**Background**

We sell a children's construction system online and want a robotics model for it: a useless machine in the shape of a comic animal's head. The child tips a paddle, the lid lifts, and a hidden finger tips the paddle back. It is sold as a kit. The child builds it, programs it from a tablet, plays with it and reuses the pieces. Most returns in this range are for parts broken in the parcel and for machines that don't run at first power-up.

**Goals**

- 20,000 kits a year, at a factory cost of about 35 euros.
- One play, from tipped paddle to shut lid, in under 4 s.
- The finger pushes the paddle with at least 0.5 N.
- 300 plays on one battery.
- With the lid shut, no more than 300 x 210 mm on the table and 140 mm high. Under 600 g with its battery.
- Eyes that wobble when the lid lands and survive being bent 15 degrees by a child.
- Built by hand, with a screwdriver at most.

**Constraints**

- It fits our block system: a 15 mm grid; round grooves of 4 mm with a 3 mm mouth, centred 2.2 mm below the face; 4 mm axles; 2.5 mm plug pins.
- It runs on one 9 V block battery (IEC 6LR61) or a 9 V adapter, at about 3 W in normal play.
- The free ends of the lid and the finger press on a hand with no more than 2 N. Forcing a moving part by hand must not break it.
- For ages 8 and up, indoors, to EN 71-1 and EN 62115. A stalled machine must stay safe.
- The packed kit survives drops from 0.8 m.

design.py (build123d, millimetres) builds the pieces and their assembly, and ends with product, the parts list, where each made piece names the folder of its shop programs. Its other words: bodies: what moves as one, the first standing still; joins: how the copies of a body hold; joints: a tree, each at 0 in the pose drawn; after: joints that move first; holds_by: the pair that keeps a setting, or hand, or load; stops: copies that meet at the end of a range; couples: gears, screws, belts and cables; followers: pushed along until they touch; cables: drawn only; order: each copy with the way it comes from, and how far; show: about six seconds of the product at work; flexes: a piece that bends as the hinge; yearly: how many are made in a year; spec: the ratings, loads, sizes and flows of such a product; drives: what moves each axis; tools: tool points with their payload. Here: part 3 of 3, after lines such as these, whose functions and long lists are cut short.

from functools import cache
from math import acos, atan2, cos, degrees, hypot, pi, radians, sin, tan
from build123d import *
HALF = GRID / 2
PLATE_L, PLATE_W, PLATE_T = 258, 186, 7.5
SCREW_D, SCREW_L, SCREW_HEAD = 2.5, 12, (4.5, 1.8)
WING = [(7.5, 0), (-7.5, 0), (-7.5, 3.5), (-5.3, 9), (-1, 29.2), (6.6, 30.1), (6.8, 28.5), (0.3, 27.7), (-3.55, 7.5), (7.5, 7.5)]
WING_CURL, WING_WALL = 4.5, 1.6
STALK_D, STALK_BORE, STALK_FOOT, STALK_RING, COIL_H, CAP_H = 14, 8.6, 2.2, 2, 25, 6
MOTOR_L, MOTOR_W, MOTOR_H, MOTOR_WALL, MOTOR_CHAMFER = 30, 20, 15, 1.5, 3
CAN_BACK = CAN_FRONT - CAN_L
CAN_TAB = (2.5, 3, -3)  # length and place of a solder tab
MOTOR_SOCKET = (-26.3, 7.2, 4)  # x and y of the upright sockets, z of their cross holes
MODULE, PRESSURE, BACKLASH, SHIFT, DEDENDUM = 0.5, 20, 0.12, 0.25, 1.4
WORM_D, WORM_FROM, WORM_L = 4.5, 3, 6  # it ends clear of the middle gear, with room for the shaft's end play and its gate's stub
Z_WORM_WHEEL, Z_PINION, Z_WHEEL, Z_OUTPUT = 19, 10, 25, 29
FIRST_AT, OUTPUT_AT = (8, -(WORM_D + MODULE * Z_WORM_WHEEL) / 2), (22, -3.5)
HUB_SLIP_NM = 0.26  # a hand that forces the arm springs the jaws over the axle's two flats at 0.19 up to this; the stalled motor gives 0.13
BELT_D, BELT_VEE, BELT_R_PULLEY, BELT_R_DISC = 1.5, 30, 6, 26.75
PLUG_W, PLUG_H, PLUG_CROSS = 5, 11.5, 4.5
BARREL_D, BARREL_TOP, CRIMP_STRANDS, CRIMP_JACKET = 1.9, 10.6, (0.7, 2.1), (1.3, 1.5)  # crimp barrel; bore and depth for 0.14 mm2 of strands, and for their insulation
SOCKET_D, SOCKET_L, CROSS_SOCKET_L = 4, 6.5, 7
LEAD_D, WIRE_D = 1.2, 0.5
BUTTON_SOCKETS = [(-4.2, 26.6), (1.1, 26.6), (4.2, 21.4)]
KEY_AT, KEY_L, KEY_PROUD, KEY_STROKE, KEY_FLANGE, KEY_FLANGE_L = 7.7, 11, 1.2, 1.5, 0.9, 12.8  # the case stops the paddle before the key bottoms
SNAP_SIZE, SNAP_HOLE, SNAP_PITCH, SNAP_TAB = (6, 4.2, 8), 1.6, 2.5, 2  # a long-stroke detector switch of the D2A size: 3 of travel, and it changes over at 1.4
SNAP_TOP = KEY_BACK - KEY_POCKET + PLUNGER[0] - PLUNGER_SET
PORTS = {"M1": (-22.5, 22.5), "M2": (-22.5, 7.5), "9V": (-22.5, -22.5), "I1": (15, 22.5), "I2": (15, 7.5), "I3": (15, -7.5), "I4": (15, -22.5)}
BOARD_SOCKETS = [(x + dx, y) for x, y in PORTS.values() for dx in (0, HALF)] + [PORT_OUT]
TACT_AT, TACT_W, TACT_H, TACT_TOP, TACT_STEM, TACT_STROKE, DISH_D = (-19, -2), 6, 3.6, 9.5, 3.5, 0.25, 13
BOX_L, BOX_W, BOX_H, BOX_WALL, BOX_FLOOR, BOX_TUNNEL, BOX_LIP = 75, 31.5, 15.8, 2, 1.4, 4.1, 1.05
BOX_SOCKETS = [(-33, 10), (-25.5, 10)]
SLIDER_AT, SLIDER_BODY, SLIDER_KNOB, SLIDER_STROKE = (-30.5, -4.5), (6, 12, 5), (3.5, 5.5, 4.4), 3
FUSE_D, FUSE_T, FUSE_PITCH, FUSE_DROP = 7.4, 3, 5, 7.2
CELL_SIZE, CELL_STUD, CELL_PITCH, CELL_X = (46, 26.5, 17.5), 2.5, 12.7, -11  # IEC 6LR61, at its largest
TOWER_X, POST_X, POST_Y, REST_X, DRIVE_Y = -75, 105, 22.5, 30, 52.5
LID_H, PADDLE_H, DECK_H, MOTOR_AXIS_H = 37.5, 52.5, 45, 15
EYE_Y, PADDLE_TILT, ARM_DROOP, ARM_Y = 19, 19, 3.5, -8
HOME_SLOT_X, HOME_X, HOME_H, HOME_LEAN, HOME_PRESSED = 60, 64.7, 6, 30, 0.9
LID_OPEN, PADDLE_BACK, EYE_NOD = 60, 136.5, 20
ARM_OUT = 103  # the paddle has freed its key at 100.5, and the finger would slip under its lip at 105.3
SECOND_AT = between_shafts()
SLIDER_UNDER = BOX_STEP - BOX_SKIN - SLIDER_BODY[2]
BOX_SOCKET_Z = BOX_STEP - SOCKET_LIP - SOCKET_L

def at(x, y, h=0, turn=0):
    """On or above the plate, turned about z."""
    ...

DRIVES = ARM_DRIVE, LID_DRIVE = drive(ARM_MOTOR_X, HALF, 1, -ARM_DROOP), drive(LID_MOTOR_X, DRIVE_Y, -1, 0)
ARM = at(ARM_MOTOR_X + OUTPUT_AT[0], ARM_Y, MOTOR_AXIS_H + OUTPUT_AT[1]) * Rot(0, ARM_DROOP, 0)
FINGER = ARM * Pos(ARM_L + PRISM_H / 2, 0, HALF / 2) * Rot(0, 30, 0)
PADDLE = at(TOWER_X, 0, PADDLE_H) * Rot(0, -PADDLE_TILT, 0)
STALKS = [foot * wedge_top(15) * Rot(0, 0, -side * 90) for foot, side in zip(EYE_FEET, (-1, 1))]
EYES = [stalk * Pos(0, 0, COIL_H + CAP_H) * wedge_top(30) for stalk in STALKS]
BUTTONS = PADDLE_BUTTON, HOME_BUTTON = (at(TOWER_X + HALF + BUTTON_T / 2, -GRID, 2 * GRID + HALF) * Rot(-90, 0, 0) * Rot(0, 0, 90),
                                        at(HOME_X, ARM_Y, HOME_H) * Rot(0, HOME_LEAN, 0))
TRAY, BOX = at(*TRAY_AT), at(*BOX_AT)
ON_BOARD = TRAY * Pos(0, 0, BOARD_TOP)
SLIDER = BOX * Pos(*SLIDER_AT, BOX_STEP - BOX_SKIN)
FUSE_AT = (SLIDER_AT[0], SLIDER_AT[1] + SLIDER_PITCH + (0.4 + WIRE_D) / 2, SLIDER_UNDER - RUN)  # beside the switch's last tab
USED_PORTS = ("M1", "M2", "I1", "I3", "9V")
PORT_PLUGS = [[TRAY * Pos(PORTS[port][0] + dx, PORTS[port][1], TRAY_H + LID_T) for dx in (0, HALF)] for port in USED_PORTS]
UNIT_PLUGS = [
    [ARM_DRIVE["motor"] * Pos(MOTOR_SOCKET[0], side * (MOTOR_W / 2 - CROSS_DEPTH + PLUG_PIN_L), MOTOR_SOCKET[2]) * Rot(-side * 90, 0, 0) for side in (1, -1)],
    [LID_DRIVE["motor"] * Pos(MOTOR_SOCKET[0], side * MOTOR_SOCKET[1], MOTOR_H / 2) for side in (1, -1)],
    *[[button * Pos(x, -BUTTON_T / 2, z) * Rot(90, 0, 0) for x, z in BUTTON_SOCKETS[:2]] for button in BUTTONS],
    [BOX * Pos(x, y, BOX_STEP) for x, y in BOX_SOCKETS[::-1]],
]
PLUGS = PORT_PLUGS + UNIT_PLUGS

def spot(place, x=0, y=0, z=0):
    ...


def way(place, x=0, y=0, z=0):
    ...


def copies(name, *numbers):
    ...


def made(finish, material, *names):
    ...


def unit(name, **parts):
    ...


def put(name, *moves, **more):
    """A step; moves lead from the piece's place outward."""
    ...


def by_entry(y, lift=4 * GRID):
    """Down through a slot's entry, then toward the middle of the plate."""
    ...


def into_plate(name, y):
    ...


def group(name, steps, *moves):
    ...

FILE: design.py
def drive_steps(n, d, up):
    motor, frame = d["motor"], d["frame"]
    first, second = Vector(*FIRST_AT) - Vector(*SECOND_AT), Vector(*SECOND_AT) - Vector(*OUTPUT_AT)
    unmesh = lambda v: way(frame, 1.5 * v.normalized().X, 0, 1.5 * v.normalized().Y)
    gearbox = [
        put(f"Gearbox frame-{n}"),
        put(f"Output gear-{n}", (0, 0, 20 * up)), put(f"Output axle-{n}", (0, -20, 0)),
        put(f"Middle gear-{n}", unmesh(second), (0, 0, 20 * up)), put(f"Gear pin-{2 * n}", (0, 20, 0)),
        put(f"Worm wheel-{n}", unmesh(first + Vector(FIRST_AT[0] / 4, 0)), (0, 0, -15 * up)), put(f"Gear pin-{2 * n - 1}", (0, 20, 0)),
    ]
    return [  # each socket comes with its short wire on; the wires are soldered to the tabs through the open hatch
        put(f"Motor case-{n}"), put(copies("Cross socket", 2 * n - 1, 2 * n), way(motor, z=10)),
        *group(f"motor with worm {n}", [put([f"Motor-{n}", f"Motor shaft-{n}"]), put(f"Worm-{n}", (10, 0, 0))], (30, 0, 0)),
        put(f"Motor cap-{n}", (20, 0, 0)), put(f"Motor hatch-{n}", (-10, 0, 0)),
        *group(f"gearbox {n}", gearbox, (0, 0, -20 * up)),
    ]


def button_steps(n):
    out = way(BUTTONS[n - 1], y=10)
    keyed = [put([f"Snap switch-{n}", f"Snap plunger-{n}"]), put(f"Button key-{n}", way(BUTTONS[n - 1], x=-5))]
    return [put(f"Button case-{n}"), put(copies("Socket", 3 * n - 2, 3 * n - 1, 3 * n), out), *group(f"keyed switch {n}", keyed, out), put(f"Button cover-{n}", out)]


def eye_steps(n):
    stalk = STALKS[n - 1]
    return [put(f"Wedge 15-{n}"), put(f"Eye spring-{n}", (-15, 0, 0)), put(f"Stalk cap-{n}", way(stalk, z=10)), put(f"Wedge 30-{n}", (-15, 0, 0)),
            put(f"Eye holder-{n}", way(stalk, y=15)), put(f"Eye-{n}", way(EYES[n - 1], x=-15))]


def plug_steps():
    steps = []
    for n, pair in enumerate(PLUGS, 1):
        for k, (place, colour) in enumerate(zip(pair, ("Green", "Red"))):
            steps.append(group(f"{colour.lower()} plug {n}", [put(f"Plug pin-{2 * n - 1 + k}"), put(f"{colour} sleeve-{n}", way(place, z=12))], way(place, z=8)))
    return steps


def cable(d, finish, points, first, last):
    inner = [[round(v, 3) for v in ((Vector(b) - Vector(a)).normalized() + (Vector(c) - Vector(b)).normalized()).normalized()] for a, b, c in zip(points, points[1:], points[2:])]
    return {"d": d, "finish": finish, "through": [["frame", list(p), t] for p, t in zip(points, [first, *inner, last])]}


def lead(k, shared, green=(), red=()):
    """A twin lead from the k-th used port to its unit: x, y and height of the way that both wires share, then of each wire's own."""
    wires = []
    for side, start, end, own, finish in zip((-1, 1), PORT_PLUGS[k], UNIT_PLUGS[k], (green, red), (LEAD_GREEN, RED)):
        middle = [(x + side * LEAD_D / 2, y, h + PLATE_T + side * 0.2) for x, y, h in shared] + [(x, y, h + PLATE_T) for x, y, h in own]
        inside = BARREL_TOP - CRIMP_JACKET[1]
        points = [spot(start, z=inside), spot(start, z=PLUG_H), *middle, spot(end, z=PLUG_H), spot(end, z=inside)]
        wire = cable(LEAD_D, finish, points, way(start, z=1), way(end, z=-1))
        wire["through"][1][2], wire["through"][-2][2] = way(start, z=1), way(end, z=-1)
        wires.append(wire)
    return wires


def inner_wire(place, finish, points, first, last):
    return cable(WIRE_D, finish, [spot(place, *p) for p in points], way(place, *first), way(place, *last))


BLACK, GREY, RED, GREEN, LEAD_GREEN = "#202022 plastic", "#3c3c3f plastic", "#e2332f plastic", "#22cc3c plastic", "#2f9238 plastic"
POM = "acetal (POM)"
CCW, CW = [0, -1, 0], [0, 1, 0]
RATIO = Z_WORM_WHEEL * Z_WHEEL / Z_PINION * Z_OUTPUT / Z_PINION
MOTOR_NM, MOTOR_RPM = 0.0016, 6000  # at the motor's greatest power
DRY_FRICTION, SPUR_EFFICIENCY = 0.2, 0.86  # the latter for both spur stages with their pins
WORM_ANGLE = atan2(MODULE, WORM_D)  # 6.3 degrees, so the worm locks itself
EFFICIENCY = SPUR_EFFICIENCY * tan(WORM_ANGLE) / tan(WORM_ANGLE + atan2(DRY_FRICTION, cos(radians(PRESSURE))))
BELT_NM = 0.09  # stretched by 5%, each run pulls 2 N; the belt slips above this, which spares fingers and teeth
TRAINS = (("arm", "arm", ARM_DRIVE, 1, 1), ("lid", "pulley", LID_DRIVE, 2, -1))
PLUG_STEPS = plug_steps()
PLUGGED = [f"Board socket-{2 * list(PORTS).index(port) + k}" for port in USED_PORTS for k in (1, 2)] + copies("Cross socket", 2, 1, 4, 3) + copies("Socket", 1, 2, 4, 5, 8, 7)
PRESSED = {  # pins in grooves, plugs and the battery's snap come apart by hand
    "Base plate-1": [*copies("Block 15", 1, 2, 3, 4), "Block 30-2", "Girder 15-3", "Girder 30-2", *copies("Bed block", 1, 2), "Gearbox bed-1", "Button wedge-1", *copies("Holder block", 1, 2), "Battery tray-1", "Cable guide-1"],
    **{f"Twin girder-{n}": [f"Block 15-{n}"] for n in (1, 2)},
    **{f"Girder 15-{n}": [f"Block 15-{n + 2}", f"Hinge tongue-{n}"] for n in (1, 2)},
    "Girder 15-4": ["Girder 15-3", "Block 15-5"],
    "Block 30-1": [*copies("Twin girder", 1, 2), "Spring cam-3", "Hinge claw-3", "Button cover-1"], "Friction foot-1": ["Spring cam-3"], "Girder 30-2": ["Bearing block-1"],
    "Flat block-1": ["Friction leaf-1"], "Flat block-2": ["Hinge tongue-3"],
    "Connector 30-1": [*copies("Flat block", 1, 2), *copies("Wing", 1, 2)], "Connector 30-2": copies("Wing", 1, 2),
    "Arm hub-1": ["Block 15-6", "Connector 30-3"], "Block 15-6": ["Connector 30-3", "Girder 30-1"],
    "Wedge 60-1": ["Girder 30-1", "Flat block-3"], "Cam-1": ["Flat block-3", "Wing-3"],
    "Deck-1": [*copies("Hinge claw", 1, 2), *copies("Wedge 15", 1, 2), *copies("Cam", 4, 5), "Disc-1"], "Disc-1": ["Lid axle-1"],
    "Flat block-4": copies("Cam", 2, 3), "Cam-2": ["Near snout-1"], "Cam-3": ["Far snout-1"], "Cam-4": ["Flat block-5"], "Cam-5": ["Flat block-6"],
    "Connector 15-1": copies("Flat block", 4, 5, 6),
    **{f"Eye spring-{n}": [f"Wedge 15-{n}"] for n in (1, 2)},
    **{f"Wedge 30-{n}": [f"Stalk cap-{n}", f"Eye holder-{n}"] for n in (1, 2)},
    **{f"Eye-{n}": [f"Eye holder-{n}"] for n in (1, 2)},
    **{f"Motor case-{n}": [*held_by, *copies("Cross socket", 2 * n - 1, 2 * n)] for n, held_by in ((1, ["Block 15-2"]), (2, ["Block 30-2", *copies("Bed block", 1, 2)]))},
    **{f"Gearbox frame-{n}": copies("Gear pin", 2 * n - 1, 2 * n) for n in (1, 2)},
    **{f"Worm-{n}": [f"Motor shaft-{n}"] for n in (1, 2)},
    **{f"Output gear-{n}": [f"Output axle-{n}"] for n in (1, 2)},
    "Pulley-1": ["Output axle-2"], "Angle block-1": ["Gearbox frame-1"], "Gearbox bed-1": ["Gearbox frame-1"], "Button wedge-1": ["Button case-2"],
    **{f"Button case-{n}": copies("Socket", 3 * n - 2, 3 * n - 1, 3 * n) for n in (1, 2)},
    **{f"Button key-{n}": [f"Snap plunger-{n}"] for n in (1, 2)},
    "Holder block-1": ["Spring cam-1"], "Holder block-2": copies("Spring cam", 2, 4), "Controller tray-1": copies("Spring cam", 1, 2),
    "Battery lid-1": ["Slide switch-1", *copies("Socket", 7, 8)], "Battery snap-1": ["Battery-1"],
    **{f"Plug pin-{k + 1}": [f"{('Green', 'Red')[k % 2]} sleeve-{k // 2 + 1}", socket_name] for k, socket_name in enumerate(PLUGGED)},
}
SOLDERED = [*copies("Board socket", *range(1, len(BOARD_SOCKETS) + 1)), "Tact switch-1", "USB socket-1", "Supply jack-1"]
FINGER_TIP = spot(FINGER, WING[4][0], 0, HALF + WING[4][1] - WING_CURL / 2)
TAB_X, SNAP_BACK, CELL_Z = SNAP_TOP + SNAP_SIZE[0] + SNAP_TAB - 0.5, CELL_X - CELL_STUD - 2, BOX_TUNNEL + CELL_SIZE[2] / 2
SLIDER_TABS = SLIDER_UNDER - SNAP_TAB

product = {
    "name": "Useless machine, a building-block robot",
    "yearly": 20000,
    "pieces": {
        **made(GREY, "ABS", "Base plate"),
        **made(BLACK, "ABS", "Deck"),
        **made(BLACK, "PA6", "Block 15", "Block 30", "Girder 15", "Girder 30", "Twin girder", "Friction foot", "Friction leaf", "Eye spring", "Stalk cap",
               "Motor case", "Motor cap", "Motor hatch", "Gearbox frame", "Button case", "Button cover", "Middle gear"),
        **made(RED, POM, "Flat block", "Bed block", "Gearbox bed", "Cam", "Spring cam", "Connector 15", "Connector 30", "Wedge 15", "Wedge 30", "Wedge 60", "Button wedge", "Holder block", "Bearing block",
               "Angle block", "Hinge claw", "Hinge tongue", "Hinge bush", "Cable guide", "Eye holder", "Disc", "Pulley", "Button key"),
        **made(BLACK, POM, "Worm wheel", "Output gear", "Output axle", "Arm hub"),
        **made("white plastic", "PA6", "Worm"),
        **made(GREEN, POM, "Wing"),
        **made(GREEN, "ABS", "Near snout", "Far snout", "Eye"),
        **made(RED, "ABS", "Controller tray", "Battery tray", "Battery lid"),
        **made("clear", "PC", "Controller lid"),
        **made("nickel", "brass C260", "Plug pin", "Socket", "Cross socket", "Board socket", "Gear pin"),
        **made("green", "FR4", "Board"),
        "Green sleeve": {"folder": "plug_sleeve", "material": "PA6", "finish": LEAD_GREEN},
        "Red sleeve": {"folder": "plug_sleeve", "material": "PA6", "finish": RED},
        "Lid axle": {"bought": "ISO8742 4x45 centre-grooved pin", "finish": "steel", "material": "steel", "grams": 4.4},
        "Lock nut": {"bought": "ISO10511 M2.5"},
        "Wave spring": {"bought": "crest-to-crest wave spring 6 x 4, 3 free, 12 N at 1.5", "finish": "steel", "material": "stainless spring steel 301", "grams": 0.05},
        "Friction screw": {"bought": "ISO1207 M2.5x12 slotted cheese head screw", "finish": "blackened steel", "material": "steel", "grams": 0.7,
                           "threads": [{"male": True, "d": SCREW_D, "pitch": 0.45, "from": [0, 0, 0], "to": [0, 0, -SCREW_L]}]},
        "Belt": {"bought": "round polyurethane belt 1.5 x 360, 85 Shore A", "finish": "#f0b040 rubber", "material": "TPU", "grams": 0.8},
        "Battery": {"bought": "9 V alkaline block battery 6LR61", "finish": "dark grey paint", "grams": 45},
        "Battery snap": {"bought": "9 V battery snap with leads", "finish": BLACK, "grams": 2},
        "Fuse": {"bought": "resettable fuse, radial, 60 V 0.5 A", "finish": "#d9a520 plastic", "grams": 0.3},
        "USB socket": {"bought": "USB mini-B socket", "finish": "nickel", "grams": 0.7},
        "Supply jack": {"bought": "DC supply jack 3.45 x 1.3, 9 V 2 A", "finish": BLACK, "grams": 1},
        **unit("brushed DC motor, size 030, 9 V 1 W 6000 rpm, knurled shaft", Motor=("zinc steel", 10.5), Motor_shaft=("steel", 0.45)),
        **unit("changeover detector switch 8 x 6 x 4.2 with return spring, 3 mm travel, 0.5 N, 30 V 0.1 A", Snap_switch=(BLACK, 0.3), Snap_plunger=("white plastic", 0.05)),
        **unit("tactile switch 6 x 6 x 9.5 with return spring, 12 V 50 mA", Tact_switch=(BLACK, 0.3), Tact_stem=(RED, 0.1)),
        **unit("slide switch with detent, 30 V 2 A", Slide_switch=("zinc steel", 1), Slide_knob=(BLACK, 0.2)),
    },
    "bodies": {
        "frame": ["Base plate-1"],
        "lid": ["Deck-1", "Near snout-1", "Far snout-1", *copies("Flat block", 4, 5, 6), *copies("Cam", 2, 3, 4, 5), "Connector 15-1", "Disc-1", "Lid axle-1",
                *(f"{name}-{n}" for name in ("Hinge claw", "Hinge bush", "Wedge 15") for n in (1, 2))],
        **{body: [f"{name}-{n}" for name in ("Eye spring", "Stalk cap", "Wedge 30", "Eye holder", "Eye")] for n, body in ((1, "near eye"), (2, "far eye"))},
        "arm": ["Output axle-1", "Output gear-1", "Arm hub-1", "Connector 30-3", "Block 15-6", "Girder 30-1", "Wedge 60-1", "Flat block-3", "Cam-1", "Wing-3"],
        "paddle": ["Friction leaf-1", "Friction screw-1", "Lock nut-1", "Wave spring-1", "Hinge tongue-3", *copies("Flat block", 1, 2), *copies("Connector 30", 1, 2), *copies("Wing", 1, 2)],
        "pulley": ["Output axle-2", "Output gear-2", "Pulley-1"],
        **{f"{name} {body}": [f"{piece}-{n}" for piece in pieces] for name, _, _, n, _ in TRAINS
           for body, pieces in (("rotor", ("Motor shaft", "Worm")), ("worm wheel", ("Worm wheel",)), ("middle gear", ("Middle gear",)))},
        **{body: [f"Button key-{n}", f"Snap plunger-{n}"] for n, body in ((1, "paddle key"), (2, "home key"))},
        "select key": ["Tact stem-1"],
        "power knob": ["Slide knob-1"],
    },
    "joins": [
        *[[a, b, "press"] for a, others in PRESSED.items() for b in others],
        *[[name, "Board-1", "solder"] for name in SOLDERED], ["Fuse-1", "Slide switch-1", "solder"],
        *[[f"{a}-{n}", f"{b}-{n}", "weld"] for a, b in (("Motor cap", "Motor case"), ("Motor hatch", "Motor case"), ("Button cover", "Button case"), ("Stalk cap", "Eye spring")) for n in (1, 2)],  # ultrasonic
        *[[f"Gearbox frame-{n}", f"Motor cap-{n}", "snap"] for n in (1, 2)],
        *[[f"Hinge bush-{n}", f"Hinge claw-{n}", "snap"] for n in (1, 2, 3)],
        ["Arm hub-1", "Output axle-1", "snap"], ["Controller lid-1", "Controller tray-1", "snap"], ["Battery lid-1", "Battery tray-1", "snap"],
    ],
    "joints": [
        {"name": "lid", "type": "hinge", "on": "frame", "moves": "lid", "at": spot(at(POST_X, 0, LID_H)), "axis": CW, "range": [0, LID_OPEN]},
        {"name": "arm", "type": "hinge", "on": "frame", "moves": "arm", "at": spot(ARM), "axis": CCW, "range": [0, ARM_OUT], "after": {"lid": 50}},
        {"name": "paddle", "type": "hinge", "on": "frame", "moves": "paddle", "at": spot(PADDLE), "axis": CW, "range": [-PADDLE_BACK, PADDLE_TILT],
         "holds_by": ["Wave spring-1", "Friction foot-1"]},  # the screw sets 0.015 N m, three times what the key's spring gives
        *[{"name": body, "type": "hinge", "on": "lid", "moves": body, "at": spot(stalk, z=STALK_FOOT), "axis": way(stalk, y=1), "range": [-EYE_NOD, EYE_NOD], "flexes": f"Eye spring-{n}"}
          for n, body, stalk in zip((1, 2), ("near eye", "far eye"), STALKS)],
        {"name": "pulley", "type": "hinge", "on": "frame", "moves": "pulley", "at": spot(LID_DRIVE["gears"][2]), "axis": CCW},
        *[{"name": f"{name} {body}", "type": "hinge", "on": "frame", "moves": f"{name} {body}", "at": spot(place), "axis": way(place, z=1)} for name, _, d, _, _ in TRAINS
          for body, place in (("middle gear", d["gears"][1]), ("worm wheel", d["gears"][0]), ("rotor", d["shaft"]))],
        *[{"name": body, "type": "slide", "on": "frame", "moves": body, "at": spot(place, -HALF, 0, KEY_AT), "axis": way(place, x=-1), "range": [round(sunk - KEY_STROKE, 2), sunk]}
          for body, place, sunk in zip(("paddle key", "home key"), BUTTONS, (0, HOME_PRESSED))],
        {"name": "select key", "type": "slide", "on": "frame", "moves": "select key", "at": spot(ON_BOARD, *TACT_AT, TACT_H), "axis": [0, 0, 1], "range": [-TACT_STROKE, 0],
         "holds_by": "hand"},  # its own spring returns it
        {"name": "power knob", "type": "slide", "on": "frame", "moves": "power knob", "at": spot(SLIDER), "axis": [0, 1, 0], "range": [-SLIDER_STROKE, 0], "holds_by": ["Slide switch-1", "Slide knob-1"]},
    ],
    "stops": [
        {"joint": "lid", "at": 0, "between": ["Deck-1", "Block 15-5"]},
        {"joint": "arm", "at": ARM_OUT, "between": ["Arm hub-1", "Gearbox bed-1"]},
        {"joint": "paddle", "at": PADDLE_TILT, "between": ["Flat block-1", "Button case-1"]},
        {"joint": "paddle", "at": -PADDLE_BACK, "between": ["Wing-1", "Block 30-1"]},
        *[{"joint": body, "at": value, "between": [f"Button key-{n}", f"Button case-{n}"]} for n, body, sunk in ((1, "paddle key", 0), (2, "home key", HOME_PRESSED))
          for value in (sunk, round(sunk - KEY_STROKE, 2))],
        {"joint": "select key", "at": -TACT_STROKE, "between": ["Tact stem-1", "Tact switch-1"]},
        *[{"joint": "power knob", "at": value, "between": ["Slide knob-1", "Slide switch-1"]} for value in (0, -SLIDER_STROKE)],
    ],
    "couples": [
        {"follows": "pulley", "drive": "lid", "between": ["Pulley-1", "Disc-1"], "belt": "Belt-1"},
        *[couple for name, output, _, n, up in TRAINS for couple in (
            {"follows": f"{name} middle gear", "drive": output, "ratio": -Z_OUTPUT / Z_PINION, "between": [f"Middle gear-{n}", f"Output gear-{n}"]},
            {"follows": f"{name} worm wheel", "drive": f"{name} middle gear", "ratio": -Z_WHEEL / Z_PINION, "between": [f"Worm wheel-{n}", f"Middle gear-{n}"]},
            {"follows": f"{name} rotor", "drive": f"{name} worm wheel", "ratio": up * Z_WORM_WHEEL, "between": [f"Worm-{n}", f"Worm wheel-{n}"]})],
    ],
    "followers": [
        {"joint": "paddle key", "between": ["Button key-1", "Flat block-1"], "toward": 1},
        {"joint": "home key", "between": ["Button key-2", "Wing-3"], "toward": 1},
    ],
    "drives": [
        {"joint": "arm", "by": ["Motor-1", "Motor shaft-1"], "rated": round(MOTOR_NM * RATIO * EFFICIENCY, 3), "peak": round(2 * MOTOR_NM * RATIO * EFFICIENCY, 3), "speed": round(6 * MOTOR_RPM / RATIO)},
        {"joint": "lid", "by": ["Motor-2", "Motor shaft-2"], "rated": BELT_NM, "peak": BELT_NM, "speed": round(6 * MOTOR_RPM / RATIO * BELT_R_PULLEY / BELT_R_DISC)},
    ],
    "tools": [{"on": "Wing-3", "at": FINGER_TIP, "payload_kg": 0.05}],

    # Rail 9 V, 1 A: battery, snap, slide switch, 0.5 A resettable fuse, the box's sockets, twin lead, port 9V; or a 9 V adapter at the supply jack.
    # On the board each source has its diode, and both share a 1.1 A resettable fuse. One motor runs at a time.
    # Rail 3.3 V, 0.35 A: a step-down converter on the board (2 A, 0.15 W of loss), for the Bluetooth module, the inputs' pull-ups and the lamp.
    # Arm motor, 0.3 A, 0.6 A stalled: one half of a DRV8847 bridge (1 A, 2.7 to 18 V), a resettable fuse that holds 0.2 A and trips at 0.4 A, port M1, twin lead of 0.14 mm2.
    # That fuse lets the strokes of a second pass, and opens within seconds of a stall.
    # Lid motor: its other half, a like fuse, port M2, twin lead through the guide. Resistors keep the bridge asleep and its inputs low until the program wakes it.
    # Paddle button: input I1. Home button: input I3. Each input bears 9 V either way round, and a TVS array guards the USB pair. No brakes and no encoders: the worms hold.
    # The program brakes the arm when the paddle's button opens, 3 degrees before the stop, and ends any stroke after 2 s.
    # Stop: the controller's red key puts the bridge to sleep through a diode, on either supply, and the slide switch cuts the battery.
    "cables": [
        *lead(0, [(-82, -34, 33), (-74, -29.5, 27), (-66.5, -26, 18)], green=[(-64.2, -21.5, 12)],
              red=[(-62, -24, 8), (-53, -20, 1.5), (-44, -12, 1), (-41, 2, 1), (-41, 22, 1), (-48, 37.5, 3.5), (-59, 39.5, 8.5)]),
        *lead(1, [(-91.5, -45, 31.5), (-95, -34, 26.5), (-93, -22, 14.5), (-90, -12, 7.8), (-90, -3, 7), (-90, 14, 8), (-90, 29, 12), (-90, 39, 20), (-88.5, 42, 31)],
              green=[(-85, 48, 39), (-80.5, 55.5, 40.5)], red=[(-86, 43, 37.5), (-81.5, 44.5, 38.8)]),
        *lead(2, [(-49.5, -31, 37), (-49, -19, 42), (-46, -7, 42.8), (-41.5, 2, 41.5)], green=[(-40.5, 8.5, 41.8)], red=[(-39.5, 8.5, 38)]),
        *lead(3, [(-43, -62.5, 31.5), (-35, -57, 23.5), (-26, -53, 8), (-12, -51, 1.7), (0, -47, 2.8), (5, -42, 10.5), (16, -39.5, 14.5), (45, -34, 15), (60, -32, 18)],
              green=[(69.5, -31.5, 25.5)], red=[(73.5, -32, 22.5)]),
        *lead(4, [(-76, -79, 35), (-58, -73.5, 34), (-40, -63, 25), (-27, -56.5, 11), (-16, -57, 2.5), (-6, -60, 4), (1, -59, 13), (4.5, -57, 25)],
              green=[(8.5, -56.5, 34), (15.5, -52.5, 37)], red=[(6.5, -55.5, 32.5), (9.8, -52, 35)]),
        *[inner_wire(d["motor"], finish, [(CAN_BACK - CAN_TAB[0] + 0.3, side * CAN_TAB[1], CAN_TAB[2]), (MOTOR_SOCKET[0], side * 5.7, MOTOR_H / 2 - CROSS_SOCKET_L)], (-1, 0, 0), (0, 0, 1))
          for d in DRIVES for side, finish in ((1, BLACK), (-1, RED))],
        *[inner_wire(place, BLACK, [(TAB_X, y, KEY_AT + k * SNAP_PITCH), *bend, (x, y_end, z - SOCKET_D / 2)], (0, 0, 1), (0, 0, 1)) for place in BUTTONS
          for k, y, y_end, bend, (x, z) in zip((-1, 0, 1), (1.6, 0, -1.6), (1.6, 0.6, 0.6), ([(TAB_X, 1.6, 13.5)], [(TAB_X, 0, 13.5), (1, 0.6, 20)], [(TAB_X, -1.6, 13.5), (5, 0.6, 17)]), BUTTON_SOCKETS)],
        inner_wire(BOX, RED, [(SNAP_BACK, -CELL_PITCH / 2, CELL_Z), (-20, -3, 11), (-20.5, 5, 6), (-23, 8, 3.5), (-26, 4.5, 3), (-26, -3, 3.5), (-29, -4.5, 6), (*SLIDER_AT, SLIDER_TABS)],
                   (-1, 0, 0), (0, 0, 1)),  # the snap's leads are long enough to lay the lid aside
        inner_wire(BOX, RED, [(FUSE_AT[0], FUSE_AT[1] + FUSE_PITCH, FUSE_AT[2]), (BOX_SOCKETS[0][0] + 1, BOX_SOCKETS[0][1] - 1.8, FUSE_AT[2] + 1.2)], (0, 0.5, 1), (-0.5, 1, 0)),
        inner_wire(BOX, BLACK, [(SNAP_BACK, CELL_PITCH / 2, CELL_Z), (-20, 3.5, 15), (-21.5, -6, 14), (-22.5, -10.5, 10), (-23.5, -6, 6.5), (-24.5, 4, 7),
                                (BOX_SOCKETS[1][0], BOX_SOCKETS[1][1] - 1.6, BOX_SOCKET_Z)], (-1, 0, 0), (0, 0, 1)),
    ],
    "order": [
        put("Base plate-1"),
        *group("arm drive", [*drive_steps(1, ARM_DRIVE, 1), put("Angle block-1", (0, 0, 15)), put("Gearbox bed-1", (0, 1.6, 0), (0, 0, -20)), put("Block 15-2", (0, 0, -15))], *by_entry(1)),
        into_plate("Block 15-1", -1),
        *group("lid drive", [*drive_steps(2, LID_DRIVE, -1), put("Pulley-1", (0, -15, 0)),
                             put("Bed block-2", (-35, 0, 0)), put("Bed block-1", (-20, 0, 0)), put("Block 30-2", (0, 0, -25))], *by_entry(1)),
        put("Twin girder-2", (-20, 0, 0)), put("Twin girder-1", (-20, 0, 0)), put("Block 30-1", (0, -35, 0)),
        *group("paddle button", button_steps(1), (0, -25, 0)),
        *group("paddle", [
            put("Hinge tongue-3"), put("Hinge claw-3", (-15, 0, 0)), put("Hinge bush-3", (0, 20, 0)), put("Flat block-2", (0, 15, 0)),
            put("Connector 30-1", (0, 30, 0)), put("Flat block-1", (0, -20, 0)),
            *group("friction hinge", [put("Friction leaf-1"), put("Lock nut-1", (0, 10, 0)), put("Wave spring-1", (0, -10, 0)), put("Friction foot-1", (0, -20, 0)),
                                      put("Friction screw-1", (0, -15, 0)), put("Spring cam-3", (0, -15, 0))], (0, -20, 0)),
            put("Wing-2", (0, 20, 0)), put("Wing-1", (0, -20, 0)), put("Connector 30-2", (0, -35, 0)),
        ], (0, -35, 0)),
        into_plate("Girder 15-3", 1), put("Girder 15-4", (0, 15, 0)), put("Block 15-5", (0, 15, 0)),
        into_plate("Button wedge-1", -1),
        *group("home button", button_steps(2), (0, -15, 0)),
        *group("finger arm", [
            put("Girder 30-1"), put("Block 15-6", (0, 15, 0)), put("Arm hub-1", way(ARM, z=15)), put("Connector 30-3", way(ARM, x=-35)),
            put("Wedge 60-1", (0, -15, 0)), put("Flat block-3", (0, -15, 0)), put("Cam-1", (0, -15, 0)), put("Wing-3", (0, -15, 0)),
        ], (0, -20, 0)),
        *[step for n, side in ((1, -1), (2, 1)) for step in (into_plate(f"Block 15-{n + 2}", side), put(f"Girder 15-{n}", (0, 15 * side, 0)), put(f"Hinge tongue-{n}", (0, 15, 0)))],
        *[step for k in (10, 11, 12, 13, 14, 15, 16, 17) for step in PLUG_STEPS[k]],
        *group("lid with eyes", [
            put("Deck-1"), put("Hinge claw-1", (0, -15, 0)), put("Hinge claw-2", (0, 15, 0)), put("Cam-4", (0, -25, 0)), put("Cam-5", (0, 25, 0)),
            put("Flat block-5", (0, -20, 0)), put("Flat block-6", (0, 20, 0)), put("Connector 15-1", (0, -25, 0)), put("Flat block-4", (0, -20, 0)),
            put("Cam-2", (0, -10, 0)), put("Cam-3", (0, 10, 0)), put("Near snout-1", (-45, 0, 0)), put("Far snout-1", (-45, 0, 0)),
            *group("near stalk", eye_steps(1), (0, -20, 0)), *group("far stalk", eye_steps(2), (0, 20, 0)),
        ], (0, 0, 70)),
        put("Hinge bush-1", (0, -20, 0)), put("Hinge bush-2", (0, 20, 0)),
        *group("disc with axle", [put("Disc-1"), put("Lid axle-1", (0, 50, 0))], (0, 25, 0)),
        put("Belt-1", in_place="wound"),  # an endless belt, stretched over both rims
        put("Girder 30-2", *by_entry(1, 4), (-30, 0, 0)), put("Bearing block-1", (0, 20, 0)),  # only this block comes off to change the belt
        into_plate("Cable guide-1", -1),
        into_plate("Holder block-1", -1), into_plate("Holder block-2", -1), put(copies("Spring cam", 1, 2, 4), (0, -20, 0)),
        *group("controller", [
            put("Controller tray-1"),
            *group("board", [put("Board-1"), put(SOLDERED[:-3], (0, 0, 10)), put(["Tact switch-1", "Tact stem-1"], (0, 0, 10)), put(SOLDERED[-2:], (0, 0, 10))], (0, 0, 20)),
            put("Controller lid-1", (0, 0, 15)),
        ], (0, 0, 25)),
        {"group": "battery box", "steps": [
            put("Battery tray-1"),
            *group("cell", [put("Battery-1"), put("Battery snap-1", (-10, 0, 0))], (0, 0, 25)),
            *group("box lid", [put("Battery lid-1"), put(copies("Socket", 7, 8), (0, 0, -10)), put(["Slide switch-1", "Slide knob-1"], (0, 0, -15)), put("Fuse-1", (0, 0, -10))], (0, 0, 20)),
        ]}, put("@battery box", *by_entry(-1, 10)),
        *[step for k in (*range(10), 18, 19) for step in PLUG_STEPS[k]],
    ],
    "show": [
        {"move": {"paddle": PADDLE_TILT}, "seconds": 0.6},
        {"move": {"lid": 50}, "seconds": 1},
        {"move": {"arm": 97}, "seconds": 0.8},
        {"move": {"arm": ARM_OUT, "paddle": 9}, "seconds": 0.5, "steady": True},
        {"move": {"arm": 0}, "seconds": 1},
        {"move": {"lid": 0}, "seconds": 1},
        {"move": {"near eye": -12, "far eye": -12}, "seconds": 0.3},
        {"move": {"near eye": 8, "far eye": 8}, "seconds": 0.3},
        {"move": {"near eye": 0, "far eye": 0}, "seconds": 0.3},
    ],
    "spec": {"size": [PLATE_L, PLATE_W, None], "grams": 500, "volts": 9, "watts": 3,
             "loads": [{"joint": "arm", "newton_metres": HUB_SLIP_NM}]},  # the most that a hand can put on the gears; the stalled motor gives less
}
